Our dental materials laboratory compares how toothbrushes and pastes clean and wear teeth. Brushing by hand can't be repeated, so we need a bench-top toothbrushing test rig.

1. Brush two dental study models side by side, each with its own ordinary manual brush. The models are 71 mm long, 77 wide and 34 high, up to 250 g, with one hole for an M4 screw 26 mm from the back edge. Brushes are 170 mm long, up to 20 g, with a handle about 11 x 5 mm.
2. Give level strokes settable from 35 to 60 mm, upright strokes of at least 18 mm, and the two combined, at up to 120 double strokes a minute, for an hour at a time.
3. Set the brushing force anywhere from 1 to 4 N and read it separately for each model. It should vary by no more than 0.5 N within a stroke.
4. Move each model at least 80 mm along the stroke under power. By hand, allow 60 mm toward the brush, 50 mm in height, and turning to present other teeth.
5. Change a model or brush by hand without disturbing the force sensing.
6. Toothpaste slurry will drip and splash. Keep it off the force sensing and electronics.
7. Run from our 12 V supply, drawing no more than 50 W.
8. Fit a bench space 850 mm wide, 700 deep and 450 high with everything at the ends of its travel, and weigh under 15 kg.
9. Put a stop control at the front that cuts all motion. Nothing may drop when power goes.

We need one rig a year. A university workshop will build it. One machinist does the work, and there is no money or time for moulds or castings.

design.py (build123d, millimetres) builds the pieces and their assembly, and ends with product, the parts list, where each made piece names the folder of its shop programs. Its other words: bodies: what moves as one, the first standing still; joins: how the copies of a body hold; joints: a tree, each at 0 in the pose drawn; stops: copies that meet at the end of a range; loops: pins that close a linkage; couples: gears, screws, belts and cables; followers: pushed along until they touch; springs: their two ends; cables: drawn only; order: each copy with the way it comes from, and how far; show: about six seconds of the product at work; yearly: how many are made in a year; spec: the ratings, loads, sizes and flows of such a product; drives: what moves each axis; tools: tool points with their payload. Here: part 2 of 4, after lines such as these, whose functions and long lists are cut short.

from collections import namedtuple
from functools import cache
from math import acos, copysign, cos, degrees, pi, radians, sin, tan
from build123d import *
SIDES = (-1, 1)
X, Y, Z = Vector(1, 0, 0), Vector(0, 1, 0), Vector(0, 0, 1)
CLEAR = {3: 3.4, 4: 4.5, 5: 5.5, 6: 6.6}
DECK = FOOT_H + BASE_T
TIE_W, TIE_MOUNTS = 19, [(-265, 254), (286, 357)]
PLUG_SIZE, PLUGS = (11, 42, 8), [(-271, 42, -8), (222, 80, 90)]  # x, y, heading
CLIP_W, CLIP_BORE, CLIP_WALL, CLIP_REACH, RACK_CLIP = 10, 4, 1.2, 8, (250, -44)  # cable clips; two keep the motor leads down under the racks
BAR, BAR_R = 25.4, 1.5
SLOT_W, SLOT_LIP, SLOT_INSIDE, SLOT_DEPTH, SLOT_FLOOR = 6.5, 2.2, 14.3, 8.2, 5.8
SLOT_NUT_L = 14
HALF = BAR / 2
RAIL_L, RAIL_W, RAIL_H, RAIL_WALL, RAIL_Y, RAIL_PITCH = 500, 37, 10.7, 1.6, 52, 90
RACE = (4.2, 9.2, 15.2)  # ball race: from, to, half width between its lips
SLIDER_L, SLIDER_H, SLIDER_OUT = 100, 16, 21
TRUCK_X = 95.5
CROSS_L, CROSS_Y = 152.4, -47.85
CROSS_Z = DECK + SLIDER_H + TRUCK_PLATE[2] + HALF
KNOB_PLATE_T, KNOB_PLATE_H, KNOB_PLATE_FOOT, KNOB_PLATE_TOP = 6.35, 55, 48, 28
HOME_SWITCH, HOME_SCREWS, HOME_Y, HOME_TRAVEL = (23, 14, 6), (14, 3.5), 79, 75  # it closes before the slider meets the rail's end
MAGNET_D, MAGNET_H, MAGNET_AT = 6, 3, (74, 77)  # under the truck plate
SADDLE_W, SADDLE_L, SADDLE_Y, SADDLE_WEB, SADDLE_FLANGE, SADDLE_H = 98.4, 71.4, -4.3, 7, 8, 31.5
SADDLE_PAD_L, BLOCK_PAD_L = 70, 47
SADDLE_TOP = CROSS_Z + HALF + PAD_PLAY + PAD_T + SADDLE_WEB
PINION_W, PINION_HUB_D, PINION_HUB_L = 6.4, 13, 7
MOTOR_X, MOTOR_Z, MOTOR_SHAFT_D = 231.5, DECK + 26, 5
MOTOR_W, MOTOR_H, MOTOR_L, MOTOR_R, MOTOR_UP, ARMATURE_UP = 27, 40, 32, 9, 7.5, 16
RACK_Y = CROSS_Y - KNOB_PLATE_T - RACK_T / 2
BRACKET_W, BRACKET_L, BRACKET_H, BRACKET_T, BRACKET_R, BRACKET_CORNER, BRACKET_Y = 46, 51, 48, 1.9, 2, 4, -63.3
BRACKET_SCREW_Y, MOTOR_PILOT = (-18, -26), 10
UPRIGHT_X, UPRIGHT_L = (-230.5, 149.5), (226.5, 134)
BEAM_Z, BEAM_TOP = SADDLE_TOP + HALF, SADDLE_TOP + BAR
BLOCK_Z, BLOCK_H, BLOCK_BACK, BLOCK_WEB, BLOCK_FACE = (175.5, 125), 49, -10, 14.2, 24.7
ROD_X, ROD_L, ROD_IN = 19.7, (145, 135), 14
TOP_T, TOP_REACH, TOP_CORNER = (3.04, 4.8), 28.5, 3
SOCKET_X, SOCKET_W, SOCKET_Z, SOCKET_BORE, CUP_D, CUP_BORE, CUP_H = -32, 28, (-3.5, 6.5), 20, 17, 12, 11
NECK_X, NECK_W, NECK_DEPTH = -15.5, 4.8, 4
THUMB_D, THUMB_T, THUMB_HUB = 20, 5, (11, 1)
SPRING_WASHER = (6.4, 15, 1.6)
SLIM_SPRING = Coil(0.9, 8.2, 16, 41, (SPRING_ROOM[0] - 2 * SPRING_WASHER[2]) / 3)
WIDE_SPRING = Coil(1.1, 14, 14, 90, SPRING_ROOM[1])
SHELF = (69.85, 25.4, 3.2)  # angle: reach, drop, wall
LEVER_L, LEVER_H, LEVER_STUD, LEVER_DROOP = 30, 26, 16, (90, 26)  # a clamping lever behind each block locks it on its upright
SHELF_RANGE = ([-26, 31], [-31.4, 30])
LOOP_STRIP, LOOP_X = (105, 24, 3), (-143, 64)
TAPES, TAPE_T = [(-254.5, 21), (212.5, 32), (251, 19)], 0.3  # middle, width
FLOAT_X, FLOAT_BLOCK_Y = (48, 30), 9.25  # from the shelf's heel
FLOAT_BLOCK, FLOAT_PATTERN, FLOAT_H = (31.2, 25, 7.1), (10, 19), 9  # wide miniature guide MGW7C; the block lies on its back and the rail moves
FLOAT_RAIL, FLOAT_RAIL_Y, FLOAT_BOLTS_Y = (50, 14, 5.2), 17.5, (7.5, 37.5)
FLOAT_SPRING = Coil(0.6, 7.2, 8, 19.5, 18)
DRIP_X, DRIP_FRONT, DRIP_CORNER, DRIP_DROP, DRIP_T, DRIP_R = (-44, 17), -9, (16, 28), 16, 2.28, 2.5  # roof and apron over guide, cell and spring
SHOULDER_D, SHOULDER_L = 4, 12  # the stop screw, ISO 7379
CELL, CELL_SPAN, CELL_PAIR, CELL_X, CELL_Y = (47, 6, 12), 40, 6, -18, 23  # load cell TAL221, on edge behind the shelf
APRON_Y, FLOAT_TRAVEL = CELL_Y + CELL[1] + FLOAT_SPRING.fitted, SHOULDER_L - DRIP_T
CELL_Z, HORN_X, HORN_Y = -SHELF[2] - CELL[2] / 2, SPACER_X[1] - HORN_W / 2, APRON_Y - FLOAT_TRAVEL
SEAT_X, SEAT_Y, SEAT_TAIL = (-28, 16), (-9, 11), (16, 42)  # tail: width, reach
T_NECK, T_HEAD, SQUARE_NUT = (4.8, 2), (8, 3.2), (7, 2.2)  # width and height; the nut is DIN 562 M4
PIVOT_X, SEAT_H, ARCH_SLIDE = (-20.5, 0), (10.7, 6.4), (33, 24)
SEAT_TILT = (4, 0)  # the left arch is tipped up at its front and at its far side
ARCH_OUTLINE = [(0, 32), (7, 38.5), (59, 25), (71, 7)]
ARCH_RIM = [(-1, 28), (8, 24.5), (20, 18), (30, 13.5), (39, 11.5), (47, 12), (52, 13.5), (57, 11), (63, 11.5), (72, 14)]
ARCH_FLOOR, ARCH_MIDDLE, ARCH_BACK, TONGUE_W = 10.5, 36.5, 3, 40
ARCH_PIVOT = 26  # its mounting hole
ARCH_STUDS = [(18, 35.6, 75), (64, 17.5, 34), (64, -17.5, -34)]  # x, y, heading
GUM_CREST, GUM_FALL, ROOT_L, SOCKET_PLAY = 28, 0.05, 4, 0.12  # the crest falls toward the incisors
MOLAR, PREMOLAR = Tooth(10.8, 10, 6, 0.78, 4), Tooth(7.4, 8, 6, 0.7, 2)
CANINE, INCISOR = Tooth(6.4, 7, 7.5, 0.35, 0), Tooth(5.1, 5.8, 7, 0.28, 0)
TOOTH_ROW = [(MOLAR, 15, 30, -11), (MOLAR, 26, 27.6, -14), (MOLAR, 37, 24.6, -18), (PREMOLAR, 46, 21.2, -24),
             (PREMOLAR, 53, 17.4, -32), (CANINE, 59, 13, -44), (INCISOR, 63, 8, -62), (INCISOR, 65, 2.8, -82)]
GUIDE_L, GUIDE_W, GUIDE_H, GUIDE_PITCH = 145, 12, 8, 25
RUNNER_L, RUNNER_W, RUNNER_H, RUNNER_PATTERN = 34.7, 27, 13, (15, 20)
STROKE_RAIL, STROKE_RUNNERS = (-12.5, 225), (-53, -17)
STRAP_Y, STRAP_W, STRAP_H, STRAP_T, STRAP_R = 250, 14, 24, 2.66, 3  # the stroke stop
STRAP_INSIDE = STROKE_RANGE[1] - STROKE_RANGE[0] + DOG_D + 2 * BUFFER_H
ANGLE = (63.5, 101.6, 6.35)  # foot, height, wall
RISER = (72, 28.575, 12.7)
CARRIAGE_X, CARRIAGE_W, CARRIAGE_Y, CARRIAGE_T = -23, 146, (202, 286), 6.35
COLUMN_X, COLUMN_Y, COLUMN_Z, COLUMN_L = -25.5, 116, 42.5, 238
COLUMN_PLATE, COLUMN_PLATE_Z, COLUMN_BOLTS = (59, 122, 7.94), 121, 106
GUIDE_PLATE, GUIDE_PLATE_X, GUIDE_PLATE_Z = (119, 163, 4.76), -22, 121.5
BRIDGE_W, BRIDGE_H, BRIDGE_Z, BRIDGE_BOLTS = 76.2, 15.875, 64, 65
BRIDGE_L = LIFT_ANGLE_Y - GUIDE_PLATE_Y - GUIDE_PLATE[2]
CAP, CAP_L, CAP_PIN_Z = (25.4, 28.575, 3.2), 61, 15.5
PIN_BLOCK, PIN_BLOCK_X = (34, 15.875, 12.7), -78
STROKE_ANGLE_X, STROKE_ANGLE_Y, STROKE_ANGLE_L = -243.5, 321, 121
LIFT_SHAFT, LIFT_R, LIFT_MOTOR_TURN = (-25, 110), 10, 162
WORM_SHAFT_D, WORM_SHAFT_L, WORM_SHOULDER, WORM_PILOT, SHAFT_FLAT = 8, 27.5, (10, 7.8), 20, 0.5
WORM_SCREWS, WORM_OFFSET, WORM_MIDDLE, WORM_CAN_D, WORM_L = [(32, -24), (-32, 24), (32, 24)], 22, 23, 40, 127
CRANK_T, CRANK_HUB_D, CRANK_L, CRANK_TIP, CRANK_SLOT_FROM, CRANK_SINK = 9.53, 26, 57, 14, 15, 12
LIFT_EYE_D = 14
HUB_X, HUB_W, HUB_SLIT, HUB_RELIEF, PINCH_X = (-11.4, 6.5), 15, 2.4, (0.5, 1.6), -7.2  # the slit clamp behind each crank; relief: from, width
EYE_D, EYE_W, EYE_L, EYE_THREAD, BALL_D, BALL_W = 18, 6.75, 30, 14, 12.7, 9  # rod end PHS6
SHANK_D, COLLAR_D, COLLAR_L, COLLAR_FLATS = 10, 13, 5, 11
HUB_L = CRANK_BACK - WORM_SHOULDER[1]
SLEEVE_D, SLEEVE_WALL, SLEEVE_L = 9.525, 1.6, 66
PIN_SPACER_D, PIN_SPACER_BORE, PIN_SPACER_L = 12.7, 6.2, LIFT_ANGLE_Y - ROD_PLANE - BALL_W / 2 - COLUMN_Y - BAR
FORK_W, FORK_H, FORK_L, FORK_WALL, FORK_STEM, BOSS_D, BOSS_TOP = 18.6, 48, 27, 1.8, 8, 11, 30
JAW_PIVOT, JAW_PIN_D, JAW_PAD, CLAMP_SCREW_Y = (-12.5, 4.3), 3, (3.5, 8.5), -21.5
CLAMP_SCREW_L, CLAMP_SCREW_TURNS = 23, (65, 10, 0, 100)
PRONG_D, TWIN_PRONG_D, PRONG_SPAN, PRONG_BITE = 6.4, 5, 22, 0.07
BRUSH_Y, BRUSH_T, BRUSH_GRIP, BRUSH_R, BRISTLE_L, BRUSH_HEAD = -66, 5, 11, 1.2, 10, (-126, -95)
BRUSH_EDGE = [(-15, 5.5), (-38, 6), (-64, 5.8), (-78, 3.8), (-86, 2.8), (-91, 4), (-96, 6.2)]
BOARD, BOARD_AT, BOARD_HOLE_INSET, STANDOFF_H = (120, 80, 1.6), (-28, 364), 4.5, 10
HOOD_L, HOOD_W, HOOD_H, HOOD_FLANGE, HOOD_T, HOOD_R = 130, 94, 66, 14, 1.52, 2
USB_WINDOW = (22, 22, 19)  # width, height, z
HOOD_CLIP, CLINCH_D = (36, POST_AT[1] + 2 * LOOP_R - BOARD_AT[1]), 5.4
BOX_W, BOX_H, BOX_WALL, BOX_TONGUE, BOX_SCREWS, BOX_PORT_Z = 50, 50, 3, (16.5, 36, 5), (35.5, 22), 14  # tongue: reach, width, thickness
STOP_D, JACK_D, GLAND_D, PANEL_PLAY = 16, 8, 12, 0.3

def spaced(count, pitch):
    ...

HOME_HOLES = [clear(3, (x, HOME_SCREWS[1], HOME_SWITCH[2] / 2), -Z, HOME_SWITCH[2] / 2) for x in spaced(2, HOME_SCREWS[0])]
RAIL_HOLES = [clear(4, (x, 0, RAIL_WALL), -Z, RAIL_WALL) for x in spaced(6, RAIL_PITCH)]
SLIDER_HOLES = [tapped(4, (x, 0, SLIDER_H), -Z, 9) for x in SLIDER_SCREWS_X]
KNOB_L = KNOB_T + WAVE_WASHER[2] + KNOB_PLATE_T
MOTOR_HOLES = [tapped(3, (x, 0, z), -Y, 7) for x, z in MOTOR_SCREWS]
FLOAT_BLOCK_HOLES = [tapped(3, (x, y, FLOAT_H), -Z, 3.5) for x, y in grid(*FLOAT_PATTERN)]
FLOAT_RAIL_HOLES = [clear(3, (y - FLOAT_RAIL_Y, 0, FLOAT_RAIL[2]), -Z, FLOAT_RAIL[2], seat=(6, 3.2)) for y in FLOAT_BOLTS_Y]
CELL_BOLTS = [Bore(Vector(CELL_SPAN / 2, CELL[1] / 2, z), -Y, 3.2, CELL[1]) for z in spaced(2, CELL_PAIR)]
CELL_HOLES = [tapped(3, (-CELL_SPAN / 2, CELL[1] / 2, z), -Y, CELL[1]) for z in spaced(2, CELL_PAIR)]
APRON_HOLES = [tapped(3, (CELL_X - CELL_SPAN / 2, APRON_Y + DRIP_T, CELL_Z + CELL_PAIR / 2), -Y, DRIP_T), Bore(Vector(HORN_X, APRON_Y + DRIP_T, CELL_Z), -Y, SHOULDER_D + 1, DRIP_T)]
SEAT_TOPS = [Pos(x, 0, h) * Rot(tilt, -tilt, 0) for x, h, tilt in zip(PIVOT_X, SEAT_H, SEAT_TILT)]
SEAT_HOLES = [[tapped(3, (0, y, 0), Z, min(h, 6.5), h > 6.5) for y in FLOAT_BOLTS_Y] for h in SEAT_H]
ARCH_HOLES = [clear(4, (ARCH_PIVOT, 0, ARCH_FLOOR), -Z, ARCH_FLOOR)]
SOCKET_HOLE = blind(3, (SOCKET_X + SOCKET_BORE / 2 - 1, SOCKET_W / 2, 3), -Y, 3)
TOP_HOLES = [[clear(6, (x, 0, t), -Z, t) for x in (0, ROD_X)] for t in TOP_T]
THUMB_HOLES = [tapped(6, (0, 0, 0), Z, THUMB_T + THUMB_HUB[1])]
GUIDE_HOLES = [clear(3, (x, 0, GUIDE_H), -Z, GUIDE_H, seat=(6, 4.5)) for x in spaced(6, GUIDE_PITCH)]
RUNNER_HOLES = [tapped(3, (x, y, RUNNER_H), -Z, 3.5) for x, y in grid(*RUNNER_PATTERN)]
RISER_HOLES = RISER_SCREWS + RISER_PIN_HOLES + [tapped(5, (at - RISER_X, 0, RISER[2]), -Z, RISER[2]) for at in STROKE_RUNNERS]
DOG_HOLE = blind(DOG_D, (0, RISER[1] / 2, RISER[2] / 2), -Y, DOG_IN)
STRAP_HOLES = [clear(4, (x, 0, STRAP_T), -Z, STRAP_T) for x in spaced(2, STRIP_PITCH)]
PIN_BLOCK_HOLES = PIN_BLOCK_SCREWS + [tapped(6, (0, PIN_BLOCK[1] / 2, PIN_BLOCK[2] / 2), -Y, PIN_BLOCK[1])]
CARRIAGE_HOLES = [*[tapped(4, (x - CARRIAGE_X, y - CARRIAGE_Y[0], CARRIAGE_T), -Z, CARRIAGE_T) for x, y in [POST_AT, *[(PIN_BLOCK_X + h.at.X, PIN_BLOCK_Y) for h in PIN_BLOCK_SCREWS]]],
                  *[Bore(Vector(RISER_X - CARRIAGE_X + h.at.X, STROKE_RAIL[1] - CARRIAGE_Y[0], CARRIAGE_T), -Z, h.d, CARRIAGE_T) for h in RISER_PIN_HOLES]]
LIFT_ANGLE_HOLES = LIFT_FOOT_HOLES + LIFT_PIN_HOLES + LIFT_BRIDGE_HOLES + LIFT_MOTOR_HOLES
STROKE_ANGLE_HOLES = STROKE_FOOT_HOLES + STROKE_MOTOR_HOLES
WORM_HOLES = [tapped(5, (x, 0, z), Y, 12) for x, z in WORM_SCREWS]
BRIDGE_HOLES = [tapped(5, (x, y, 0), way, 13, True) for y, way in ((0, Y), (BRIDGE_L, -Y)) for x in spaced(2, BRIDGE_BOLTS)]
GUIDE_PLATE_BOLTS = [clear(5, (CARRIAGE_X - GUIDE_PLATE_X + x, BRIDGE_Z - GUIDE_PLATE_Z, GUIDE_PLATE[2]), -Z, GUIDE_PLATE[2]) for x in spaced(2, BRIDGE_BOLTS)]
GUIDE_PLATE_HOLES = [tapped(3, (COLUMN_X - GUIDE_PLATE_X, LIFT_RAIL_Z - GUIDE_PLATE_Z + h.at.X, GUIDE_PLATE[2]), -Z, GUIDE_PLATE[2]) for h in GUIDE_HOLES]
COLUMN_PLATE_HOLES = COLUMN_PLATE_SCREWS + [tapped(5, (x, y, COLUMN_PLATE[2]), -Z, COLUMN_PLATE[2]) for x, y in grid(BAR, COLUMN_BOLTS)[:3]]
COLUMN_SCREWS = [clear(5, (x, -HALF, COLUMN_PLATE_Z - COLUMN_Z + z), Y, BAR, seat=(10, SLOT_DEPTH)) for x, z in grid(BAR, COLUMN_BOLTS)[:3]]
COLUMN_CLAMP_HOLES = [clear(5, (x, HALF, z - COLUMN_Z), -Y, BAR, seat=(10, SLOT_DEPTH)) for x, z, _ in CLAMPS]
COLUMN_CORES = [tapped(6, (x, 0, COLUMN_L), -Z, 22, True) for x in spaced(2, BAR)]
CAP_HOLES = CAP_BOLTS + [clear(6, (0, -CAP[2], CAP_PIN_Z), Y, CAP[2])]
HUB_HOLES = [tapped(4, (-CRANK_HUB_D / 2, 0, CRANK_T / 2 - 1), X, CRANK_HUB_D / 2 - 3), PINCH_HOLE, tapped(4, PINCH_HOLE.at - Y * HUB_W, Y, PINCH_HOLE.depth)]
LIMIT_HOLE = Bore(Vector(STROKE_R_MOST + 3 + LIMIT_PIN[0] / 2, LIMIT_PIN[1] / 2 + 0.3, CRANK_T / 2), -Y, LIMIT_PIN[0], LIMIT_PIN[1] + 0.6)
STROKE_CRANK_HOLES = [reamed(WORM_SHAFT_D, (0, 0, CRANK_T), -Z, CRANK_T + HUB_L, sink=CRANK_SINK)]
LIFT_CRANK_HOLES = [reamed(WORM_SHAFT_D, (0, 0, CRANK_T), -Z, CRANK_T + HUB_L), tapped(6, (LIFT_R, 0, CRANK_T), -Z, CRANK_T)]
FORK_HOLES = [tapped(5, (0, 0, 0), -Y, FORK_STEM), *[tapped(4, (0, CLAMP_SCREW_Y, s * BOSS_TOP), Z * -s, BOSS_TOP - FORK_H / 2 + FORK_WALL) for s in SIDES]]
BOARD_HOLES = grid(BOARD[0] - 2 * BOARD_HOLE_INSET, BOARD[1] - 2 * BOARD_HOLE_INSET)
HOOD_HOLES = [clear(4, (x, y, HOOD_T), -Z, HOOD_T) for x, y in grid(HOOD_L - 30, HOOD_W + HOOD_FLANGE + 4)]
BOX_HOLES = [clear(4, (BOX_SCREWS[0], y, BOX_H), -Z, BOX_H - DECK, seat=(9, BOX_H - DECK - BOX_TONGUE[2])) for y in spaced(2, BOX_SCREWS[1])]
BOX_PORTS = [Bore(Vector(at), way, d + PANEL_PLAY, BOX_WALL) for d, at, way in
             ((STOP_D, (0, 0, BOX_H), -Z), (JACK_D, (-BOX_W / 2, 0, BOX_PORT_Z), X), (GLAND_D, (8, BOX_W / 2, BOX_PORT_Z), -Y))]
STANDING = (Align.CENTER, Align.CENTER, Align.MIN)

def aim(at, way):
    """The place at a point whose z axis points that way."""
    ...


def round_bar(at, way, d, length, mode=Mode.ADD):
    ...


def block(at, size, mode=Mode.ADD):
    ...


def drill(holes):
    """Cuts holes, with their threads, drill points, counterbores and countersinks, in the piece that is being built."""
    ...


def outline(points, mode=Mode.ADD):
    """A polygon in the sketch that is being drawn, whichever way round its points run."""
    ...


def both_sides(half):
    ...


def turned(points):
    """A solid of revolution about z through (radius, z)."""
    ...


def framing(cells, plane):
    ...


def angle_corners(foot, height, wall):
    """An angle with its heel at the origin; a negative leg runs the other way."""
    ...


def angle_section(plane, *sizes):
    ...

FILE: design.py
def drip_plan(rear):
    (left, right), (across, back) = DRIP_X, DRIP_CORNER
    with BuildSketch() as plan:
        outline([(left + across, DRIP_FRONT), (right, DRIP_FRONT), (right, rear), (left, rear), (left, DRIP_FRONT + back)])
        fillet([v for v in plan.vertices() if v.Y < rear - 1], 2)
        with Locations(*[(0, y) for y in FLOAT_BOLTS_Y]):
            Circle(CLEAR[3] / 2, mode=Mode.SUBTRACT)
    return plan.sketch


def make_drip_plate():
    """Sheds the slurry behind the load cell; its apron bears on the spring."""
    top, rear = FLOAT_H + DRIP_T, APRON_Y + DRIP_T
    with BuildPart() as plate:
        with BuildSketch(Plane.YZ.offset(DRIP_X[0])) as section:
            outline([(rear + y, top + z) for y, z in angle_corners(DRIP_FRONT - rear, -DRIP_DROP - top, DRIP_T)])
            for at, radius in (((APRON_Y, FLOAT_H), DRIP_R), ((rear, top), DRIP_R + DRIP_T)):
                fillet(section.vertices().sort_by_distance(at)[0], radius)
        extrude(amount=DRIP_X[1] - DRIP_X[0])
        extrude(drip_plan(rear + 1), DRIP_DROP + top, both=True, mode=Mode.INTERSECT)
        drill(APRON_HOLES)
    return plate.part


def seat_blank(k):
    (left, right), (front, back), (width, reach) = SEAT_X, SEAT_Y, SEAT_TAIL
    with BuildPart() as blank:
        with BuildSketch() as plan:
            outline([(left, front), (right, front), (right, back), *both_sides([(width / 2, back), (width / 2, reach)]), (left, back)])
            fillet([plan.vertices().sort_by_distance((s * width / 2, back))[0] for s in SIDES], 6)
        extrude(amount=SEAT_H[k] + 6 * bool(SEAT_TILT[k]))
    return blank.part


def arch_seat(k):
    """The T-slot is open at its ends, so it drains, and the arch comes off with its nut."""
    neck, lip, head, floor = T_NECK[0] / 2, -T_NECK[1], T_HEAD[0] / 2, -T_NECK[1] - T_HEAD[1]
    with BuildPart() as seat:
        add(seat_blank(k))
        with BuildSketch(Plane(SEAT_TOPS[k] * Plane.YZ.location)):
            outline(both_sides([(head, floor), (head, lip), (neck, lip), (neck, 0), (APRON_Y, 0), (APRON_Y, 10)]))
        extrude(amount=SEAT_X[1] - SEAT_X[0], both=True, mode=Mode.SUBTRACT)
        drill(SEAT_HOLES[k])
    return seat.part


def make_left_arch_seat():
    return arch_seat(0)


def make_right_arch_seat():
    return arch_seat(1)


def make_left_top_plate():
    with BuildPart() as plate:
        with BuildSketch():
            with Locations(((TOP_REACH - HALF - 1) / 2, 0)):
                RectangleRounded(TOP_REACH + HALF + 1, BAR + 1, 5)
        extrude(amount=TOP_T[0])
        drill(TOP_HOLES[0])
    return plate.part


def make_right_top_plate():
    """It ends outboard in a socket with a cup under it."""
    low, high = SOCKET_Z
    with BuildPart() as plate:
        with BuildSketch():
            with Locations(((TOP_REACH + SOCKET_X) / 2, 0)):
                RectangleRounded(TOP_REACH - SOCKET_X, SOCKET_W, TOP_CORNER)
        extrude(amount=TOP_T[1])
        with BuildSketch(Plane.XY.offset(low)):
            with Locations((SOCKET_X, 0)):
                RectangleRounded(SOCKET_W, SOCKET_W, TOP_CORNER)
        extrude(amount=high - low)
        round_bar((SOCKET_X, 0, low), -Z, CUP_D, CUP_H)
        round_bar((SOCKET_X, 0, high), -Z, SOCKET_BORE, high, Mode.SUBTRACT)
        round_bar((SOCKET_X, 0, 0), -Z, CUP_BORE, CUP_H, Mode.SUBTRACT)
        with BuildSketch():
            with Locations(*[(NECK_X, s * SOCKET_W / 2) for s in SIDES]):
                SlotOverall(2 * NECK_DEPTH, NECK_W, rotation=90)
        extrude(amount=TOP_T[1], mode=Mode.SUBTRACT)
        drill([*TOP_HOLES[1], SOCKET_HOLE])
    return plate.part


def make_thumb_nut():
    """Its rim is knurled."""
    rim, hub, lift = THUMB_D / 2, THUMB_HUB[0] / 2, THUMB_HUB[1]
    top = lift + THUMB_T
    with BuildPart() as nut:
        turned([(0, 0), (hub, 0), (hub, lift), (rim - 0.5, lift), (rim, lift + 0.5), (rim, top - 0.5), (rim - 0.5, top), (0, top)])
        drill(THUMB_HOLES)
    return nut.part


def tube(bore, outside, length):
    with BuildPart() as ring:
        Cylinder(outside / 2, length, align=STANDING)
        Hole(bore / 2)
    return ring.part


def coil_spring(coil):
    return tube(coil.outer - 2 * coil.wire, coil.outer, coil.fitted)


def make_slim_spring():
    return coil_spring(SLIM_SPRING)


def make_wide_spring():
    return coil_spring(WIDE_SPRING)


def make_float_spring():
    return coil_spring(FLOAT_SPRING)


# ---------------------------------------------------------------- dental study models, bought whole
# Each tooth is held by a screw from below, so that it can be scored or changed; these screws aren't drawn
def arch_plan(inset=0):
    with BuildSketch() as plan:
        outline(ARCH_OUTLINE + [(x, -y) for x, y in reversed(ARCH_OUTLINE)])
        fillet(plan.vertices(), 3)
        if inset:
            offset(amount=-inset)
    return plan.sketch


@cache
def arch_rim(play=0):
    """All that lies outside the line of the teeth and under the waved edge of the gum."""
    line = [(ARCH_BACK + play, 32 - play)] + [(x + play * sin(radians(heading)), y - play * cos(radians(heading))) for _, x, y, heading in TOOTH_ROW]
    with BuildPart() as rim:
        with BuildSketch(Plane.XZ):
            with BuildLine():
                Spline(ARCH_RIM)
                Polyline(ARCH_RIM[0], (ARCH_RIM[0][0], 0), (ARCH_RIM[-1][0], 0), ARCH_RIM[-1])
            make_face()
        extrude(amount=45, both=True)
        with BuildSketch(Plane.XY.offset(ARCH_FLOOR)):
            with BuildLine():
                curve = Spline(line + [(x, -y) for x, y in reversed(line)])
                Line(curve @ 1, curve @ 0)
            make_face()
            Rectangle(4 * ARCH_BACK, TONGUE_W)
        extrude(amount=GUM_CREST, dir=Z, mode=Mode.SUBTRACT)
    return rim.part


def make_arch_base():
    rim = arch_rim()
    with BuildPart() as base:
        extrude(arch_plan(), 2 * GUM_CREST)
        add(rim, mode=Mode.INTERSECT)
        for x, y, heading in ARCH_STUDS:
            way = X.rotate(Axis.Z, heading)
            round_bar(Vector(x, y, 5) - way, way, 2.6, 3)
            round_bar(Vector(x, y, 5) + way * 1.8, way, 4.2, 1.4)
        drill(ARCH_HOLES)
    return base.part


def tooth_ring(length, width, z, lobes=0, wave=0):
    """A full oval round a tooth, which rises by wave at each of its cusps."""
    points = []
    for k in range(16):
        a = k * pi / 8
        r = (abs(cos(a)) ** 2.6 + abs(sin(a)) ** 2.6) ** (-1 / 2.6)
        points.append((r * cos(a) * length / 2, r * sin(a) * width / 2, z - wave * cos(lobes * a)))
    return Wire([Edge.make_spline(points, periodic=True, parameters=list(range(17)))])


def tooth_neck(kind, play=0):
    return tooth_ring(0.86 * kind.length + 2 * play, 0.9 * kind.width + 2 * play, 0)


def tooth(kind):
    """Crown above z = 0, root peg below."""
    length, width, height, edge, cusps = kind
    rings = [tooth_neck(kind), tooth_ring(0.97 * length, width * (1 if cusps else 0.9), 0.3 * height),
             tooth_ring(length, width * (0.5 + 0.6 * edge), 0.62 * height)]
    if cusps:
        rings += [tooth_ring(0.84 * length, edge * width, height - 0.5, cusps, 0.5), tooth_ring(0.56 * length, 0.62 * edge * width, height - 0.2, cusps, 0.6),
                  tooth_ring(0.25 * length, 0.14 * width, height - 1.1)]
    else:
        rings += [tooth_ring(0.92 * length, 1.3 * edge * width, 0.9 * height), tooth_ring(length * (0.4 if kind is CANINE else 0.72), 0.6 * edge * width, height)]
    with BuildPart() as crown:
        add(Solid.make_loft(rings))
        extrude(Face(rings[0]), ROOT_L, dir=-Z)
    return crown.part


def make_molar():
    return tooth(MOLAR)


def make_premolar():
    return tooth(PREMOLAR)


def make_canine():
    return tooth(CANINE)


def make_incisor():
    return tooth(INCISOR)


def tooth_places(kind):
    return [Pos(x, s * y, GUM_CREST - GUM_FALL * x + 0.5) * Rot(0, 0, s * heading) for which, x, y, heading in TOOTH_ROW if which is kind for s in SIDES]


def make_gum():
    """A ridge that swells over each root and dips between them."""
    rows = [(1.5, 32, -6, 5.5), (6, 31.4, -8, 5.5), (10.5, 30.8, -10, 5.2)]  # x, y, heading, half width
    for (kind, x, y, heading), after in zip(TOOTH_ROW, TOOTH_ROW[1:] + [None]):
        rows.append((x, y, heading, kind.width / 2 + 0.6))
        if after:
            rows.append(((x + after[1]) / 2, (y + after[2]) / 2, (heading + after[3]) / 2, (kind.width + after[0].width) / 4 + 0.1))
    rows += [(x, -y, -180 - heading, half) for x, y, heading, half in reversed(rows)]
    rim = arch_rim(SOCKET_PLAY)
    with BuildPart() as gum:
        for x, y, heading, half in rows:
            crest = GUM_CREST - GUM_FALL * x + 1.2 * (x < 10)
            with BuildSketch(Plane((x, y, 0), Y.rotate(Axis.Z, heading), X.rotate(Axis.Z, heading))):
                with BuildLine():
                    ridge = Spline((-half - 3.5, 8), (-half - 1.5, 16), (-half, crest - 3.5), (0, crest), (half, crest - 3.5), (half / 2 + 3.6, 16), (half / 2 + 4.2, 8))
                    Line(ridge @ 1, ridge @ 0)
                make_face()
        loft()
        extrude(arch_plan(0.2), 2 * GUM_CREST, mode=Mode.INTERSECT)
        add(rim, mode=Mode.SUBTRACT)
        for kind in (MOLAR, PREMOLAR, CANINE, INCISOR):
            extrude([place * Pos(0, 0, -ROOT_L) * Face(tooth_neck(kind, SOCKET_PLAY)) for place in tooth_places(kind)], 2 * ROOT_L, dir=Z, mode=Mode.SUBTRACT)
    return gum.part


# ---------------------------------------------------------------- brush stage
def motor_angle(length, holes):
    with BuildPart() as angle:
        extrude(angle_section(Plane.YZ, *ANGLE), length / 2, both=True)
        drill(holes)
    return angle.part


def make_stroke_angle():
    return motor_angle(STROKE_ANGLE_L, STROKE_ANGLE_HOLES)


def make_lift_angle():
    return motor_angle(CARRIAGE_W, LIFT_ANGLE_HOLES)


def make_riser():
    with BuildPart() as riser:
        Box(*RISER, align=STANDING)
        drill([*RISER_HOLES, DOG_HOLE])
    return riser.part


def make_stroke_stop():
    """A strap behind the rail; the riser's dog runs between the buffers on its two ears."""
    inner, outer = [(STRAP_INSIDE / 2, STRAP_T)], [(STRAP_INSIDE / 2 + STRAP_T, 0)]
    with BuildPart() as strap:
        with BuildSketch(Plane.XZ) as section:
            outline(both_sides([*outer, (outer[0][0], STRAP_H), (inner[0][0], STRAP_H), *inner]))
            for corners, radius in ((inner, STRAP_R), (outer, STRAP_R + STRAP_T)):
                fillet([section.vertices().sort_by_distance(at)[0] for at in both_sides(corners)], radius)
        extrude(amount=STRAP_W / 2, both=True)
        drill(STRAP_HOLES)
    return strap.part


def make_carriage_plate():
    with BuildPart() as plate:
        with BuildSketch():
            RectangleRounded(CARRIAGE_W, CARRIAGE_Y[1] - CARRIAGE_Y[0], 2, align=(Align.CENTER, Align.MIN))
            with Locations(*[(at - CARRIAGE_X, STROKE_RAIL[1] - CARRIAGE_Y[0]) for at in STROKE_RUNNERS]):
                Circle(CLEAR[5] / 2, mode=Mode.SUBTRACT)
        extrude(amount=CARRIAGE_T)
        drill(CARRIAGE_HOLES)
    return plate.part


def make_pin_block():
    with BuildPart() as lug:
        Box(*PIN_BLOCK, align=STANDING)
        drill(PIN_BLOCK_HOLES)
    return lug.part


def make_bridge():
    with BuildPart() as bridge:
        Box(BRIDGE_W, BRIDGE_L, BRIDGE_H, align=(Align.CENTER, Align.MIN, Align.CENTER))
        drill(BRIDGE_HOLES)
    return bridge.part


def flat_plate(size, holes):
    with BuildPart() as plate:
        with BuildSketch():
            RectangleRounded(*size[:2], 1.5)
        extrude(amount=size[2])
        drill(holes)
    return plate.part


def make_guide_plate():
    return flat_plate(GUIDE_PLATE, GUIDE_PLATE_BOLTS + GUIDE_PLATE_HOLES)


def make_column_plate():
    return flat_plate(COLUMN_PLATE, COLUMN_PLATE_HOLES)


def make_column():
    with BuildPart() as column:
        extrude(framing(2, Plane.XY), COLUMN_L)
        drill(COLUMN_SCREWS + COLUMN_CLAMP_HOLES + COLUMN_CORES)
    return column.part


def make_cap_angle():
    with BuildPart() as cap:
        extrude(angle_section(Plane.YZ, -CAP[0], CAP[1], CAP[2]), CAP_L / 2, both=True)
        drill(CAP_HOLES)
    return cap.part


def stroke_crank_blank():
    taper = radians(6)
    x, y = CRANK_HUB_D / 2 * sin(taper), CRANK_HUB_D / 2 * cos(taper)
    with BuildSketch() as plan:
        with BuildLine():
            Polyline((x, -y), (CRANK_L, -CRANK_TIP / 2), (CRANK_L, CRANK_TIP / 2), (x, y))
            ThreePointArc((x, y), (-CRANK_HUB_D / 2, 0), (x, -y))
        make_face()
    return plan.sketch


def hub_plan():
    with BuildSketch() as plan:
        with Locations((sum(HUB_X) / 2, 0)):
            RectangleRounded(HUB_X[1] - HUB_X[0], HUB_W, 2)
    return plan.sketch


def clamp_hub():
    """Stops on the shaft's shoulder. The hub screw clocks the crank on the flat, and the pinch screw draws the two jaws onto the shaft."""
    extrude(hub_plan(), -HUB_L)
    block((-HUB_W / 2, 0, -sum(HUB_RELIEF)), (HUB_W, 2 * HUB_W, HUB_RELIEF[1]), Mode.SUBTRACT)
    block((-HUB_W / 2, 0, -HUB_L), (HUB_W, HUB_SLIT, HUB_L - HUB_RELIEF[0]), Mode.SUBTRACT)
    drill(HUB_HOLES)


def make_stroke_crank():
    """The crank pin is clamped between the slot's end and the limit pin, for strokes from 30 to 67."""
    with BuildPart() as crank:
        with BuildSketch() as plan:
            add(stroke_crank_blank())
            SlotCenterPoint((CRANK_L, 0), (CRANK_SLOT_FROM, 0), CLEAR[6], mode=Mode.SUBTRACT)
            fillet(plan.vertices().group_by(Axis.X)[-1], 1)
        extrude(amount=CRANK_T)
        clamp_hub()
        drill([*STROKE_CRANK_HOLES, LIMIT_HOLE])
    return crank.part


def make_lift_crank():
    lean = acos((CRANK_HUB_D - LIFT_EYE_D) / 2 / LIFT_R)
    flank = [(at + d / 2 * cos(lean), d / 2 * sin(lean)) for at, d in ((0, CRANK_HUB_D), (LIFT_R, LIFT_EYE_D))]
    with BuildPart() as crank:
        with BuildSketch():
            Circle(CRANK_HUB_D / 2)
            with Locations((LIFT_R, 0)):
                Circle(LIFT_EYE_D / 2)
            outline(flank + [(x, -y) for x, y in reversed(flank)])
        extrude(amount=CRANK_T)
        clamp_hub()
        drill(LIFT_CRANK_HOLES)
    return crank.part


def make_rod_sleeve():
    return tube(SLEEVE_D - 2 * SLEEVE_WALL, SLEEVE_D, SLEEVE_L)


def make_pin_spacer():
    return tube(PIN_SPACER_BORE, PIN_SPACER_D, PIN_SPACER_L)


# ---------------------------------------------------------------- controller
def make_hood():
    """A hat section, open at both ends for air and cables; it goes on and comes off with every plug in place."""
    wall, edge = HOOD_W / 2, HOOD_W / 2 + HOOD_FLANGE
    inner, outer = [(wall, HOOD_T), (wall - HOOD_T, HOOD_H - HOOD_T)], [(wall, HOOD_H), (wall - HOOD_T, 0)]
    with BuildPart() as hood:
        with BuildSketch(Plane.YZ) as section:
            outline(both_sides([outer[0], inner[0], (edge, HOOD_T), (edge, 0), outer[1], inner[1]]))
            for corners, radius in ((inner, HOOD_R), (outer, HOOD_R + HOOD_T)):
                fillet([section.vertices().sort_by_distance(at)[0] for at in both_sides(corners)], radius)
        extrude(amount=HOOD_L / 2, both=True)
        drill(HOOD_HOLES)
        round_bar((*HOOD_CLIP, HOOD_H), -Z, CLINCH_D, HOOD_T, Mode.SUBTRACT)
        with BuildSketch(Plane.XZ.offset(-wall)):
            with Locations((0, USB_WINDOW[2])):
                RectangleRounded(*USB_WINDOW[:2], 2)
        extrude(amount=HOOD_T, mode=Mode.SUBTRACT)
    return hood.part


def make_stop_box():
    """Stands on the bench, which takes the blow; its tongue is screwed to the base."""
    (reach, width, thickness), wall = BOX_TONGUE, BOX_W / 2
    with BuildPart() as box:
        with BuildSketch():
            RectangleRounded(BOX_W, BOX_W, BOX_WALL + 2)
        extrude(amount=BOX_H)
        chamfer(box.edges().group_by(Axis.Z)[-1], 1)
        with BuildSketch():
            RectangleRounded(BOX_W - 2 * BOX_WALL, BOX_W - 2 * BOX_WALL, 2)
        extrude(amount=BOX_H - BOX_WALL, mode=Mode.SUBTRACT)
        with BuildSketch(Plane.XZ):
            outline([(wall, DECK), (wall + reach, DECK), (wall + reach, DECK + thickness), (wall, DECK + thickness + reach)])
        extrude(amount=width / 2, both=True)
        drill(BOX_HOLES + BOX_PORTS)
    return box.part


def make_controller_board():
    with BuildPart() as board:
        with BuildSketch():
            Rectangle(*BOARD[:2])
            with Locations(*BOARD_HOLES):
                Circle(1.6, mode=Mode.SUBTRACT)
        extrude(amount=BOARD[2])
    return board.part

# ---------------------------------------------------------------- bought units
def make_slide_rail():
    low, high, lip = RACE
    side = RAIL_W / 2
    with BuildPart() as rail:
        with BuildSketch(Plane.YZ) as section:
            outline(both_sides([(side, 0), (side, RAIL_H), (lip, RAIL_H), (lip, high), (side - RAIL_WALL, high), (side - RAIL_WALL, low), (lip, low), (lip, RAIL_WALL)]))
            fillet([v for v in section.vertices() if abs(v.X) > side - 0.1], 1.2)
        extrude(amount=RAIL_L / 2, both=True)
        for s in SIDES:
            block((s * (RAIL_L - RAIL_WALL) / 2, 0, RAIL_WALL), (RAIL_WALL, RAIL_W - 2 * RAIL_WALL, RAIL_H - RAIL_WALL))
        drill(RAIL_HOLES)
    return rail.part


def make_slider():
    low, high, lip = RACE
    with BuildPart() as slider:
        block((0, 0, low + 0.02), (SLIDER_L, RAIL_W - 2 * RAIL_WALL - 0.04, high - low - 0.04))
        block((0, 0, high - 1), (SLIDER_L, 2 * lip - 1, SLIDER_H - high + 1))
        drill(SLIDER_HOLES)
    return slider.part


def guide_section(play=0):
    side = GUIDE_W / 2 + play
    with BuildSketch(Plane.YZ) as section:
        outline(both_sides([(side, 0), (side, 4.5), (side - 1.2, 5.7), (side, 6.9), (side, GUIDE_H + play)]))
    return section.sketch


def make_guide_rail():
    with BuildPart() as rail:
        extrude(guide_section(), GUIDE_L / 2, both=True)
        drill(GUIDE_HOLES)
    return rail.part


def make_guide_block():
    with BuildPart() as runner:
        block((0, 0, 3), (RUNNER_L, RUNNER_W, RUNNER_H - 3))
        extrude(guide_section(0.03), RUNNER_L, both=True, mode=Mode.SUBTRACT)
        drill(RUNNER_HOLES)
    return runner.part


def float_section(play=0):
    side, top = FLOAT_RAIL[1] / 2 + play, FLOAT_RAIL[2] + play
    with BuildSketch(Plane.YZ) as section:
        outline(both_sides([(side, 0), (side, 2.8), (side - 0.8, 3.6), (side, 4.4), (side, top)]))
    return section.sketch


def make_float_rail():
    with BuildPart() as rail:
        extrude(float_section(), FLOAT_RAIL[0] / 2, both=True)
        drill(FLOAT_RAIL_HOLES)
    return rail.part


def make_float_block():
    with BuildPart() as runner:
        block((0, 0, FLOAT_H - FLOAT_BLOCK[2]), FLOAT_BLOCK)
        extrude(float_section(0.03), FLOAT_BLOCK[0], both=True, mode=Mode.SUBTRACT)
        drill(FLOAT_BLOCK_HOLES)
    return runner.part


def motor_section(y, grow=0):
    with BuildSketch(Plane.XZ.offset(y)) as section:
        with Locations((0, MOTOR_UP)):
            RectangleRounded(MOTOR_W + 2 * grow, MOTOR_H + 2 * grow, MOTOR_R + grow)
    return section.sketch


def make_carriage_motor():
    """The origin is where the output leaves the mounting face; the case lies toward -y."""
    with BuildPart() as case:
        extrude(motor_section(0), MOTOR_L)
        fillet(case.faces().sort_by(Axis.Y)[0].edges(), 2)
        extrude(motor_section(MOTOR_L - 5), 0.5, mode=Mode.SUBTRACT)  # the seam of the end cover
        extrude(motor_section(MOTOR_L - 5, -0.4), 0.5)
        with BuildSketch(Plane.XZ.offset(MOTOR_L)):
            with Locations((0, ARMATURE_UP)):
                RectangleRounded(MOTOR_W - 6, 17, 6)
        extrude(amount=-1.5, mode=Mode.SUBTRACT)
        with BuildSketch(Plane.XZ.offset(MOTOR_L - 3)):
            with Locations((0, -2.5)):
                RectangleRounded(MOTOR_W - 1, 17, 6.5)
        extrude(amount=9)
        fillet(case.faces().sort_by(Axis.Y)[0].edges(), 1.2)
        round_bar((0, 1.5 - MOTOR_L, ARMATURE_UP), -Y, 9, 8.5)
        round_bar((0, -MOTOR_L, ARMATURE_UP), -Y, 2.5, 7.5)
        round_bar((3, -MOTOR_L, -2), -Y, 3.5, 6.5)
        round_bar((0, 0, 0), Y, MOTOR_PILOT, BRACKET_T)
        round_bar((0, BRACKET_T, 0), -Y, MOTOR_SHAFT_D, 16 + BRACKET_T, Mode.SUBTRACT)
        drill(MOTOR_HOLES)
    return case.part


def make_brush_holder():
    """Carries one carbon brush and its terminal on the motor's end."""
    with BuildPart() as holder:
        with BuildSketch(Plane.XZ):
            outline([(1, -5), (9, -5.5), (12, -2), (12, 2), (9, 5.5), (1, 5)])
            Circle(4.5, mode=Mode.SUBTRACT)
        extrude(amount=4)
    return holder.part


def flatted_shaft(d, inside, outside, flat_l):
    """Along z from the mounting face; the flat looks to -x."""
    with BuildPart() as shaft:
        round_bar((0, 0, -inside), Z, d - 0.03, inside + outside)
        chamfer(shaft.edges().sort_by(Axis.Z)[-1], 0.4)
        block((-d + SHAFT_FLAT, 0, outside - flat_l), (d, d, flat_l), Mode.SUBTRACT)
    return shaft.part


def make_carriage_motor_shaft():
    return flatted_shaft(MOTOR_SHAFT_D, 16, 19, 9)


def make_worm_motor_shaft():
    plain = flatted_shaft(WORM_SHAFT_D, 28, WORM_SHAFT_L, 9)
    with BuildPart() as shaft:
        add(plain)
        round_bar((0, 0, WORM_SHOULDER[1]), -Z, WORM_SHOULDER[0], 2.7)
    return shaft.part


def make_worm_motor():
    """The origin is where the output leaves the mounting face; the case lies toward +y and the can points to -x."""
    with BuildPart() as case:
        round_bar((-48, WORM_MIDDLE, -WORM_OFFSET), -X, WORM_CAN_D, WORM_L - 58)
        fillet(case.edges().sort_by(Axis.X)[0], 5)
        round_bar((18, WORM_MIDDLE, -WORM_OFFSET), -X, 18, WORM_L + 18)
        fillet(case.edges().sort_by(Axis.X)[0], 5)
        round_bar((-38, WORM_MIDDLE, -WORM_OFFSET), -X, WORM_CAN_D + 2, 10)
        round_bar((0, 4, 0), Y, 56, 30)
        for x, z in WORM_SCREWS:
            round_bar((x, 0, z), Y, 12, 16)
            with BuildSketch(Plane.XZ.offset(-6)):
                SlotCenterPoint((x / 2, z / 2), (x, z), 9)
            extrude(amount=-8)
        round_bar((0, 4, 0), -Y, WORM_PILOT - 0.2, 9)
        block((-20, 39, -6), (18, 10, 12))
        round_bar((0, -5, 0), Y, WORM_SHAFT_D, 33, Mode.SUBTRACT)
        drill(WORM_HOLES)
    return case.part


def make_rod_end():
    """The ball's axis is z; the shank points to +x."""
    with BuildPart() as eye:
        Cylinder(EYE_D / 2, EYE_W)
        fillet(eye.edges().filter_by(GeomType.CIRCLE), 1.5)
        round_bar((7, 0, 0), X, SHANK_D, EYE_L - 7)
        with BuildSketch(Plane.YZ.offset(EYE_L)):
            Circle(COLLAR_D / 2)
            Rectangle(COLLAR_FLATS, COLLAR_D + 1, mode=Mode.INTERSECT)
        extrude(amount=-COLLAR_L)
        Sphere(BALL_D / 2 + 0.02, mode=Mode.SUBTRACT)
        round_bar((EYE_L, 0, 0), -X, 6, EYE_THREAD, Mode.SUBTRACT)
    return eye.part


def make_rod_end_ball():
    with BuildPart() as ball:
        Sphere(BALL_D / 2)
        Box(BALL_D + 1, BALL_D + 1, BALL_W, mode=Mode.INTERSECT)
        Hole(3.02)
    return ball.part


def make_clamp_fork():
    side, top = FORK_W / 2, FORK_H / 2
    with BuildPart() as fork:
        with BuildSketch(Plane.XZ) as front:
            outline(both_sides([(4.5, -top), (side, 4.5 - top), (side, top - 4.5), (4.5, top)]))
            fillet(front.vertices(), 3)
        extrude(amount=FORK_L)
        with BuildSketch(Plane.XZ.offset(FORK_STEM)):
            add(front.sketch_local)
            offset(amount=-FORK_WALL)
        extrude(amount=FORK_L, mode=Mode.SUBTRACT)
        with BuildSketch(Plane.YZ):
            cheek = [(-5, 9), (-15, top + 1), (1 - FORK_L, top + 1), (1 - FORK_L, top - 5), (-19, 6)]
            outline(cheek + [(y, -z) for y, z in reversed(cheek)])
        extrude(amount=FORK_W, both=True, mode=Mode.INTERSECT)
        round_bar((0, 0, 0), -Y, 14, FORK_STEM)
        for s in SIDES:
            round_bar((0, CLAMP_SCREW_Y, s * BOSS_TOP), Z * -s, BOSS_D, BOSS_TOP - top + 1.5)
            round_bar((-side - 0.8, JAW_PIVOT[0], s * JAW_PIVOT[1]), X, JAW_PIN_D, FORK_W + 1.6)
        drill(FORK_HOLES)
    return fork.part


def prong(points, d, bend):
    """A round rod along corners that are bent to a radius, with a ball tip."""
    with BuildLine() as path:
        FilletPolyline(*points, radius=bend)
    with BuildSketch(Plane(points[0], z_dir=Vector(points[1]) - Vector(points[0]))) as section:
        Circle(d / 2)
    with BuildPart() as rod:
        sweep(section.sketch, path.wire())
        fillet(rod.faces().filter_by(GeomType.PLANE).sort_by_distance(points[-1])[0].edges(), 0.4 * d)
    add(rod.part)


def jaw_heel(side):
    """The hub on the pivot, and the pad between thumb screw and spring."""
    y, z, width = JAW_PIVOT[0], side * JAW_PIVOT[1], FORK_W - 2 * FORK_WALL - 0.2
    round_bar((-width / 2, y, z), X, 7.8, width)
    with Locations((0, CLAMP_SCREW_Y + 2, side * sum(JAW_PAD) / 2)):
        Box(8, 13, JAW_PAD[1] - JAW_PAD[0])
    round_bar((-width / 2, y, z), X, JAW_PIN_D + 0.06, width, Mode.SUBTRACT)


def vee(x, d, side):
    """Three corners of a prong's square vee, whose flanks bear on the rounded edges of the brush handle."""
    apex, flank = (BRUSH_T + BRUSH_GRIP) / 2 - 2 * BRUSH_R + (BRUSH_R + d / 2 - PRONG_BITE) / cos(pi / 4), 6
    return [(x, BRUSH_Y + flank, side * (apex - flank)), (x, BRUSH_Y, side * apex), (x, BRUSH_Y - 10, side * (apex - 10))]


def make_single_prong():
    cradle = vee(0, PRONG_D, 1)
    with BuildPart() as jaw:
        prong([(0, -25, cradle[0][2]), *cradle, (0, BRUSH_Y - 11, -6)], PRONG_D, 5)
        jaw_heel(1)
    return jaw.part


def make_twin_prong():
    level = vee(0, TWIN_PRONG_D, -1)[0][2]
    with BuildPart() as jaw:
        with BuildSketch(Plane.XY.offset(level - 3)):
            with Locations((0, -35)):
                RectangleRounded(9, 20, 3)
        extrude(amount=6)
        for s in SIDES:
            x = s * PRONG_SPAN / 2
            prong([(s, -40, level), (x, -44, level), *vee(x, TWIN_PRONG_D, -1)], TWIN_PRONG_D, 4)
        jaw_heel(-1)
    return jaw.part


def make_clamp_screw():
    """Spade-head thumb screw; its tip is at the origin."""
    with BuildPart() as screw:
        Cylinder(2, CLAMP_SCREW_L + 2, align=STANDING)
        chamfer(screw.edges().sort_by(Axis.Z)[0], 1)
        round_bar((0, 0, CLAMP_SCREW_L), Z, 6, 2.5)
        with BuildSketch(Plane.XZ):
            with Locations((0, CLAMP_SCREW_L + 6)):
                Ellipse(9.3, 5)
        extrude(amount=1.2, both=True)
    return screw.part


def make_toothbrush():
    tail, tip = 36, BRUSH_HEAD[0] + 3
    with BuildPart() as brush:
        with BuildSketch(Plane.XZ):
            with BuildLine():
                for s in SIDES:
                    Spline((tail, s * 4.6), (15, s * BRUSH_GRIP / 2), tangents=[(-1, 0), (-1, 0)])
                    Line((15, s * BRUSH_GRIP / 2), (-15, s * BRUSH_GRIP / 2))
                    Spline([(x, s * z) for x, z in BRUSH_EDGE], tangents=[(-1, 0), (-1, 0)])
                    Line((BRUSH_EDGE[-1][0], s * BRUSH_EDGE[-1][1]), (tip, s * BRUSH_EDGE[-1][1]))
                CenterArc((tail, 0), 4.6, -90, 180)
                CenterArc((tip, 0), BRUSH_EDGE[-1][1], 90, 180)
            make_face()
        extrude(amount=BRUSH_T / 2, both=True)
        fillet(brush.faces().filter_by(Axis.Y).edges(), BRUSH_R)
        round_bar((tail, -BRUSH_T / 2, 0), Y, 4.5, BRUSH_T, Mode.SUBTRACT)
    return brush.part


def make_bristles():
    """Forty-four nylon tufts on their anchor plate; z points out of the head."""
    length = BRUSH_HEAD[1] - BRUSH_HEAD[0]
    with BuildPart() as tufts:
        Box(length, 10, 0.3, align=STANDING)
        with GridLocations(length / 10.6, 3, 11, 4):
            Cone(0.9, 1.35, BRISTLE_L, align=STANDING)
    return tufts.part


def make_load_cell():
    """On edge, its two thin webs let it bend from front to back, the way the bristles press."""
    with BuildPart() as cell:
        with BuildSketch():
            Rectangle(*CELL[:2])
            SlotOverall(20, CELL[1] - 2, mode=Mode.SUBTRACT)
        extrude(amount=CELL[2] / 2, both=True)
        drill(CELL_HOLES + CELL_BOLTS)
    return cell.part


def make_lock_lever():
    """Adjustable clamping lever; the tip of its stud is at the origin, and its handle points to +x."""
    top = LEVER_STUD + LEVER_H
    with BuildPart() as lever:
        turned([(0, 0), (1.5, 0), (2, 0.5), (2, LEVER_STUD), (5, LEVER_STUD), (5, LEVER_STUD + 4), (6.5, LEVER_STUD + 4), (6, top - 5), (3, top - 4), (0, top - 4)])
        with BuildSketch(Plane.XZ) as side:
            outline([(0, top - 14), (LEVER_L, top - 3), (LEVER_L, top + 2), (0, top - 6)])
            fillet(side.vertices().group_by(Axis.X)[-1], 2)
        extrude(amount=3.5, both=True)
    return lever.part


def make_home_switch():
    length, width, height = HOME_SWITCH
    with BuildPart() as switch:
        block((0, 0, 0), (length, width, height / 2))
        block((0, -width / 4, 0), (length, width / 2, height))
        drill(HOME_HOLES)
    return switch.part


def make_cable_clip():
    """The origin is under its screw; the cable runs along x."""
    centre = (-CLIP_W / 2, CLIP_REACH, CLIP_BORE / 2 + CLIP_WALL)
    with BuildPart() as clip:
        block((0, (CLIP_REACH - CLIP_W / 2) / 2, 0), (CLIP_W, CLIP_REACH + CLIP_W / 2, 2 * CLIP_WALL))
        round_bar(centre, X, CLIP_BORE + 2 * CLIP_WALL, CLIP_W)
        round_bar(centre, X, CLIP_BORE, CLIP_W, Mode.SUBTRACT)
        Hole(CLEAR[4] / 2)
    return clip.part


def make_loop_strip():
    with BuildPart() as strip:
        Box(*LOOP_STRIP, align=STANDING)
        fillet(strip.edges().group_by(Axis.Z)[-1], 1.5)
    return strip.part


def make_beam_tape(width):
    with BuildPart() as band:
        with BuildSketch(Plane.YZ):
            RectangleRounded(BAR + 2 * TAPE_T, BAR + 2 * TAPE_T, BAR_R + TAPE_T)
            RectangleRounded(BAR, BAR, BAR_R, mode=Mode.SUBTRACT)
        extrude(amount=width / 2, both=True)
    return band.part


def make_motor_tape():
    with BuildPart() as band:
        extrude(motor_section(10, TAPE_T), 19)
        extrude(motor_section(10), 19, mode=Mode.SUBTRACT)
    return band.part


def make_motor_socket():
    with BuildPart() as socket:
        Box(12, 16, 6, align=(Align.CENTER, Align.MIN, Align.MAX))
        for x in spaced(2, 5.4):
            block((x, 0, -4.8), (4, 6, 3.6), Mode.SUBTRACT)
    return socket.part


def make_inline_plug():
    width, length, height = PLUG_SIZE
    with BuildPart() as plug:
        block((0, -length / 4, 0), (width, length / 2, height))
        block((0, length / 4, 0), (width - 2, length / 2, height - 1))
        block((0, 0, height - 1), (4, 12, 2.5))
    return plug.part


def make_tie_mount():
    with BuildPart() as mount:
        with BuildSketch():
            RectangleRounded(TIE_W, TIE_W, 1.5)
        extrude(amount=2.5)
        block((0, 0, 2.5), (10, 10, 3))
        for size in ((10, 4, 1.8), (4, 10, 1.8)):
            block((0, 0, 2.5), size, Mode.SUBTRACT)
    return mount.part


def make_stop_button():
    """Latching mushroom button; the panel's face is z = 0."""
    neck = STOP_D / 2
    with BuildPart() as button:
        turned([(0, -26), (neck, -26), (neck, 0), (10, 0), (10, 8), (15, 10), (15, 16), (11, 19), (0, 19)])
    return button.part


def make_supply_socket():
    """Barrel socket; the panel's face is z = 0."""
    neck = JACK_D / 2
    with BuildPart() as socket:
        turned([(0, -15), (neck, -15), (neck, 0), (5.5, 0), (5.5, 2), (2.85, 2), (2.85, -8), (1.25, -8), (1.25, 0), (0, 0)])
    return socket.part


def make_cord_gland():
    """The panel's face is z = 0."""
    neck = GLAND_D / 2
    with BuildPart() as gland:
        turned([(0, -8), (neck, -8), (neck, 5.5), (8.4, 5.5), (8.4, 16), (neck, 22), (0, 22)])
        hexagon(0, 15, 3.5)
        Hole(3.25)
    return gland.part


# ---------------------------------------------------------------- standard parts
def hexagon(z, flats, amount, mode=Mode.ADD):
    with BuildSketch(Plane.XY.offset(z)) as section:
        RegularPolygon(flats / 2, 6, major_radius=False)
    extrude(section.sketch, amount, mode=mode)


def shank(d, length):
    return [(0, -length), (0.39 * d, -length), (d / 2, 0.11 * d - length)]


@cache
def make_cap_screw(d, length):
    head, key = {3: (5.5, 2.5), 4: (7, 3), 5: (8.5, 4), 6: (10, 5)}[d]
    with BuildPart() as screw:
        turned(shank(d, length) + [(d / 2, 0), (head / 2, 0), (head / 2, 0.9 * d), (0.45 * head, d), (0, d)])
        hexagon(d, key, -0.55 * d, Mode.SUBTRACT)
    return screw.part


@cache
def make_button_screw(d, length):
    head, key = {3: (5.7, 2), 4: (7.6, 2.5), 5: (9.5, 3), 6: (10.5, 4)}[d]
    top = 0.55 * d
    with BuildPart() as screw:
        with BuildSketch(Plane.XZ):
            with BuildLine():
                Polyline((0.62 * key, top), (0, top), *shank(d, length), (d / 2, 0), (head / 2, 0), (head / 2, 0.15 * top))
                RadiusArc((0.62 * key, top), (head / 2, 0.15 * top), 0.55 * head)
            make_face()
        revolve(axis=Axis.Z)
        hexagon(top, key, -0.6 * top, Mode.SUBTRACT)
    return screw.part


@cache
def make_countersunk_screw(d, length):
    with BuildPart() as screw:
        turned(shank(d, length) + [(d / 2, -0.62 * d), (1.12 * d, 0), (0, 0)])
        hexagon(0, 2, -1.3, Mode.SUBTRACT)
    return screw.part


def make_cross_screw(d, length):
    with BuildPart() as screw:
        turned(shank(d, length) + [(d / 2, -0.55 * d), (1.05 * d, 0), (0, 0)])
        with BuildSketch(Plane.XZ, Plane.YZ):
            outline(both_sides([(0.6 * d, 0), (0.15 * d, -0.55 * d)]))
        extrude(amount=0.13 * d, both=True, mode=Mode.SUBTRACT)
    return screw.part


def make_shoulder_screw():
    """Its shoulder seats at z = 0."""
    with BuildPart() as screw:
        turned(shank(3, 7) + [(1.5, 0), (SHOULDER_D / 2, 0), (SHOULDER_D / 2, SHOULDER_L), (3.5, SHOULDER_L), (3.5, SHOULDER_L + 3), (0, SHOULDER_L + 3)])
        hexagon(SHOULDER_L + 3, 2, -1.8, Mode.SUBTRACT)
    return screw.part


def make_spring_pin(d, length):
    """Coiled spring pin, ISO 8750, as it sits in its hole."""
    with BuildPart() as pin:
        turned([(0.3 * d, 0), (0.44 * d, 0), (d / 2, 0.2 * d), (d / 2, length - 0.2 * d), (0.44 * d, length), (0.3 * d, length)])
    return pin.part


def make_square_nut():
    with BuildPart() as nut:
        block((0, 0, 0), (SQUARE_NUT[0], *SQUARE_NUT))
        Hole(2)
    return nut.part


def make_clinch_nut():
    with BuildPart() as nut:
        turned([(2, -0.9), (CLINCH_D / 2, -0.9), (CLINCH_D / 2, 0), (3.95, 0), (3.95, 2), (2, 2)])
    return nut.part


def make_rubber_foot(d, height):
    with BuildPart() as foot:
        turned([(0, -height), (0.42 * d, -height), (d / 2, 0), (0, 0)])
    return foot.part


def make_magnet():
    with BuildPart() as magnet:
        Cylinder(MAGNET_D / 2, MAGNET_H, align=STANDING)
        chamfer(magnet.edges().filter_by(GeomType.CIRCLE), 0.2)
    return magnet.part


@cache
def make_threaded_rod(d, length):
    with BuildPart() as rod:
        turned(shank(d, length) + [(d / 2, -0.1 * d), (0.4 * d, 0), (0, 0)])
    return rod.part


@cache
def make_set_screw(d, length):
    with BuildPart() as screw:
        turned(shank(d, length) + [(d / 2, 0), (0, 0)])
        hexagon(0, d / 2, -d / 2, Mode.SUBTRACT)
    return screw.part


@cache
def make_nut(height, d=6, flats=10):
    with BuildPart() as nut:
        turned([(d / 2, 0), (flats / 2, 0), (0.58 * flats, 0.6), (0.58 * flats, height - 0.6), (flats / 2, height), (d / 2, height)])
        hexagon(0, flats, height, Mode.INTERSECT)
    return nut.part


def make_lock_nut():
    plain = make_nut(5.2)
    with BuildPart() as nut:
        add(plain)
        turned([(3, 5.2), (4.7, 5.2), (4, 7), (3, 7)])
    return nut.part


def make_slot_nut():
    """Slide-in nut for the 6.5 slot; z = 0 bears on the lips."""
    with BuildPart() as nut:
        with BuildSketch(Plane.YZ):
            outline(both_sides([(3.1, -1.5), (3.1, 0), (5.5, 0), (5.5, 2.2), (3.5, 4.5)]))
        extrude(amount=SLOT_NUT_L / 2, both=True)
        Hole(2.5)
    return nut.part


def make_standoff(d, flats, height):
    with BuildPart() as post:
        hexagon(0, flats, height)
        round_bar((0, 0, 0), -Z, d, 6)
        round_bar((0, 0, height), -Z, d, 2 * d, Mode.SUBTRACT)
    return post.part


# ---------------------------------------------------------------- places
def seated(hole, lift=0):
    """Where a screw sits in a hole; lift is what lies under its head."""
    depth = hole.seat[1] if hole.seat else 0.04 * bool(hole.sink)
    return aim(hole.at + hole.along * (depth - lift), -hole.along)


def screwed(places, holes, screw, lift=0):
    return [place * seated(hole, lift) * screw for place in places for hole in holes]


def link_rod(pins, length):
    """The threaded rod of a connecting rod, midway between its pins."""
    return aim((pins[0] + pins[1]) / 2, pins[1] - pins[0]) * Pos(0, 0, length / 2) * make_threaded_rod(6, length)


def link_ends(pins):
    """The two rod ends of a connecting rod, each with its shank toward the other."""
    return [Plane(a, b - a, -Y).location for a, b in (pins, pins[::-1])]


def swung(droop, side):
    pivot = Pos(0, JAW_PIVOT[0], side * JAW_PIVOT[1])
    return pivot * Rot(droop, 0, 0) * pivot.inverse()


def screw_tip(droop, side):
    """The height at which a thumb screw meets the pad of its jaw."""
    slope = tan(radians(droop))
    return side * (JAW_PIVOT[1] + (JAW_PAD[1] - JAW_PIVOT[1]) / cos(radians(droop)) + slope) + (CLAMP_SCREW_Y - JAW_PIVOT[0]) * slope


FACING = Rot(90, 0, 0)
AT_RAIL, AT_CHANNEL = Pos(0, RAIL_Y, DECK), Pos(0, RACK_Y, DECK)
AT_SLIDERS = [Pos(s * (TRUCK_X + SLIDER_OUT), RAIL_Y, DECK) for s in SIDES]
AT_CROSS = [Pos(s * TRUCK_X, CROSS_Y, CROSS_Z) for s in SIDES]
AT_RACKS = [at * Pos(0, -KNOB_PLATE_T, 0) * FACING for at in AT_CROSS]
AT_KNOBS = [Pos(s * TRUCK_X, CROSS_Y - KNOB_L, SADDLE_TOP) * Rot(-90, 0, 0) for s in SIDES]
AT_SADDLES = [Pos(s * TRUCK_X, SADDLE_Y, SADDLE_TOP) for s in SIDES]
AT_BRACKETS = [Pos(s * MOTOR_X, BRACKET_Y, DECK) for s in SIDES]
AT_MOTORS = [Pos(s * MOTOR_X, BRACKET_Y - BRACKET_T, MOTOR_Z) for s in SIDES]
AT_PINIONS = [Pos(s * MOTOR_X, RACK_Y - PINION_W / 2, MOTOR_Z) * Rot(-90, 0, 0) for s in SIDES]
AT_BEAMS = [Pos(s * TRUCK_X, 0, BEAM_Z) for s in SIDES]
AT_UPRIGHTS = [Pos(x, 0, BEAM_TOP) * Rot(0, 0, turn) for x, turn in zip(UPRIGHT_X, (0, 180))]
AT_TOPS = [at * Pos(0, 0, length) for at, length in zip(AT_UPRIGHTS, UPRIGHT_L)]
AT_BLOCKS = [at * Pos(0, 0, z - BEAM_TOP) for at, z in zip(AT_UPRIGHTS, BLOCK_Z)]
AT_SPRINGS = [at * Pos(ROD_X, 0, BLOCK_H) for at in AT_BLOCKS]
AT_SLIM_SPRINGS = [AT_SPRINGS[0] * Pos(0, 0, k * (SLIM_SPRING.fitted + SPRING_WASHER[2])) for k in range(3)]
AT_SHELVES = [at * Pos(BLOCK_FACE, 0, SHELF[1]) for at in AT_BLOCKS]
AT_LEVERS = [Plane((x, HALF - SLOT_DEPTH, z + BLOCK_H / 2), X, Y).location * Rot(0, 0, droop) for x, z, droop in zip(UPRIGHT_X, BLOCK_Z, LEVER_DROOP)]
AT_SHELF_STOP = Plane((UPRIGHT_X[0], HALF - SLOT_LIP, BLOCK_Z[0] + SHELF_RANGE[0][0] + (BLOCK_H - BLOCK_PAD_L - SLOT_NUT_L) / 2), Z, -Y).location
AT_FLOATS = [Pos((at * Pos(x, 0, 0)).position) for at, x in zip(AT_SHELVES, FLOAT_X)]
AT_FLOAT_BLOCKS, AT_FLOAT_RAILS = [[at * Plane((0, y, FLOAT_H), Y, -Z).location for at in AT_FLOATS] for y in (FLOAT_BLOCK_Y, FLOAT_RAIL_Y)]
AT_SPACERS = [at * Pos(0, 0, CELL_Z) for at in AT_FLOATS]
AT_CELLS = [at * Pos(CELL_X, CELL_Y + CELL[1] / 2, 0) for at in AT_SPACERS]
AT_FLOAT_SPRINGS = [at * seated(CELL_HOLES[1]) for at in AT_CELLS]
AT_SEATS = [at * Pos(0, 0, FLOAT_H + DRIP_T) for at in AT_FLOATS]
AT_PIVOTS = [at * top * Rot(0, 0, turn) for at, top, turn in zip(AT_SEATS, SEAT_TOPS, (0, 180))]
AT_ARCHES = [at * Pos(-ARCH_PIVOT, 0, 0) for at in AT_PIVOTS]
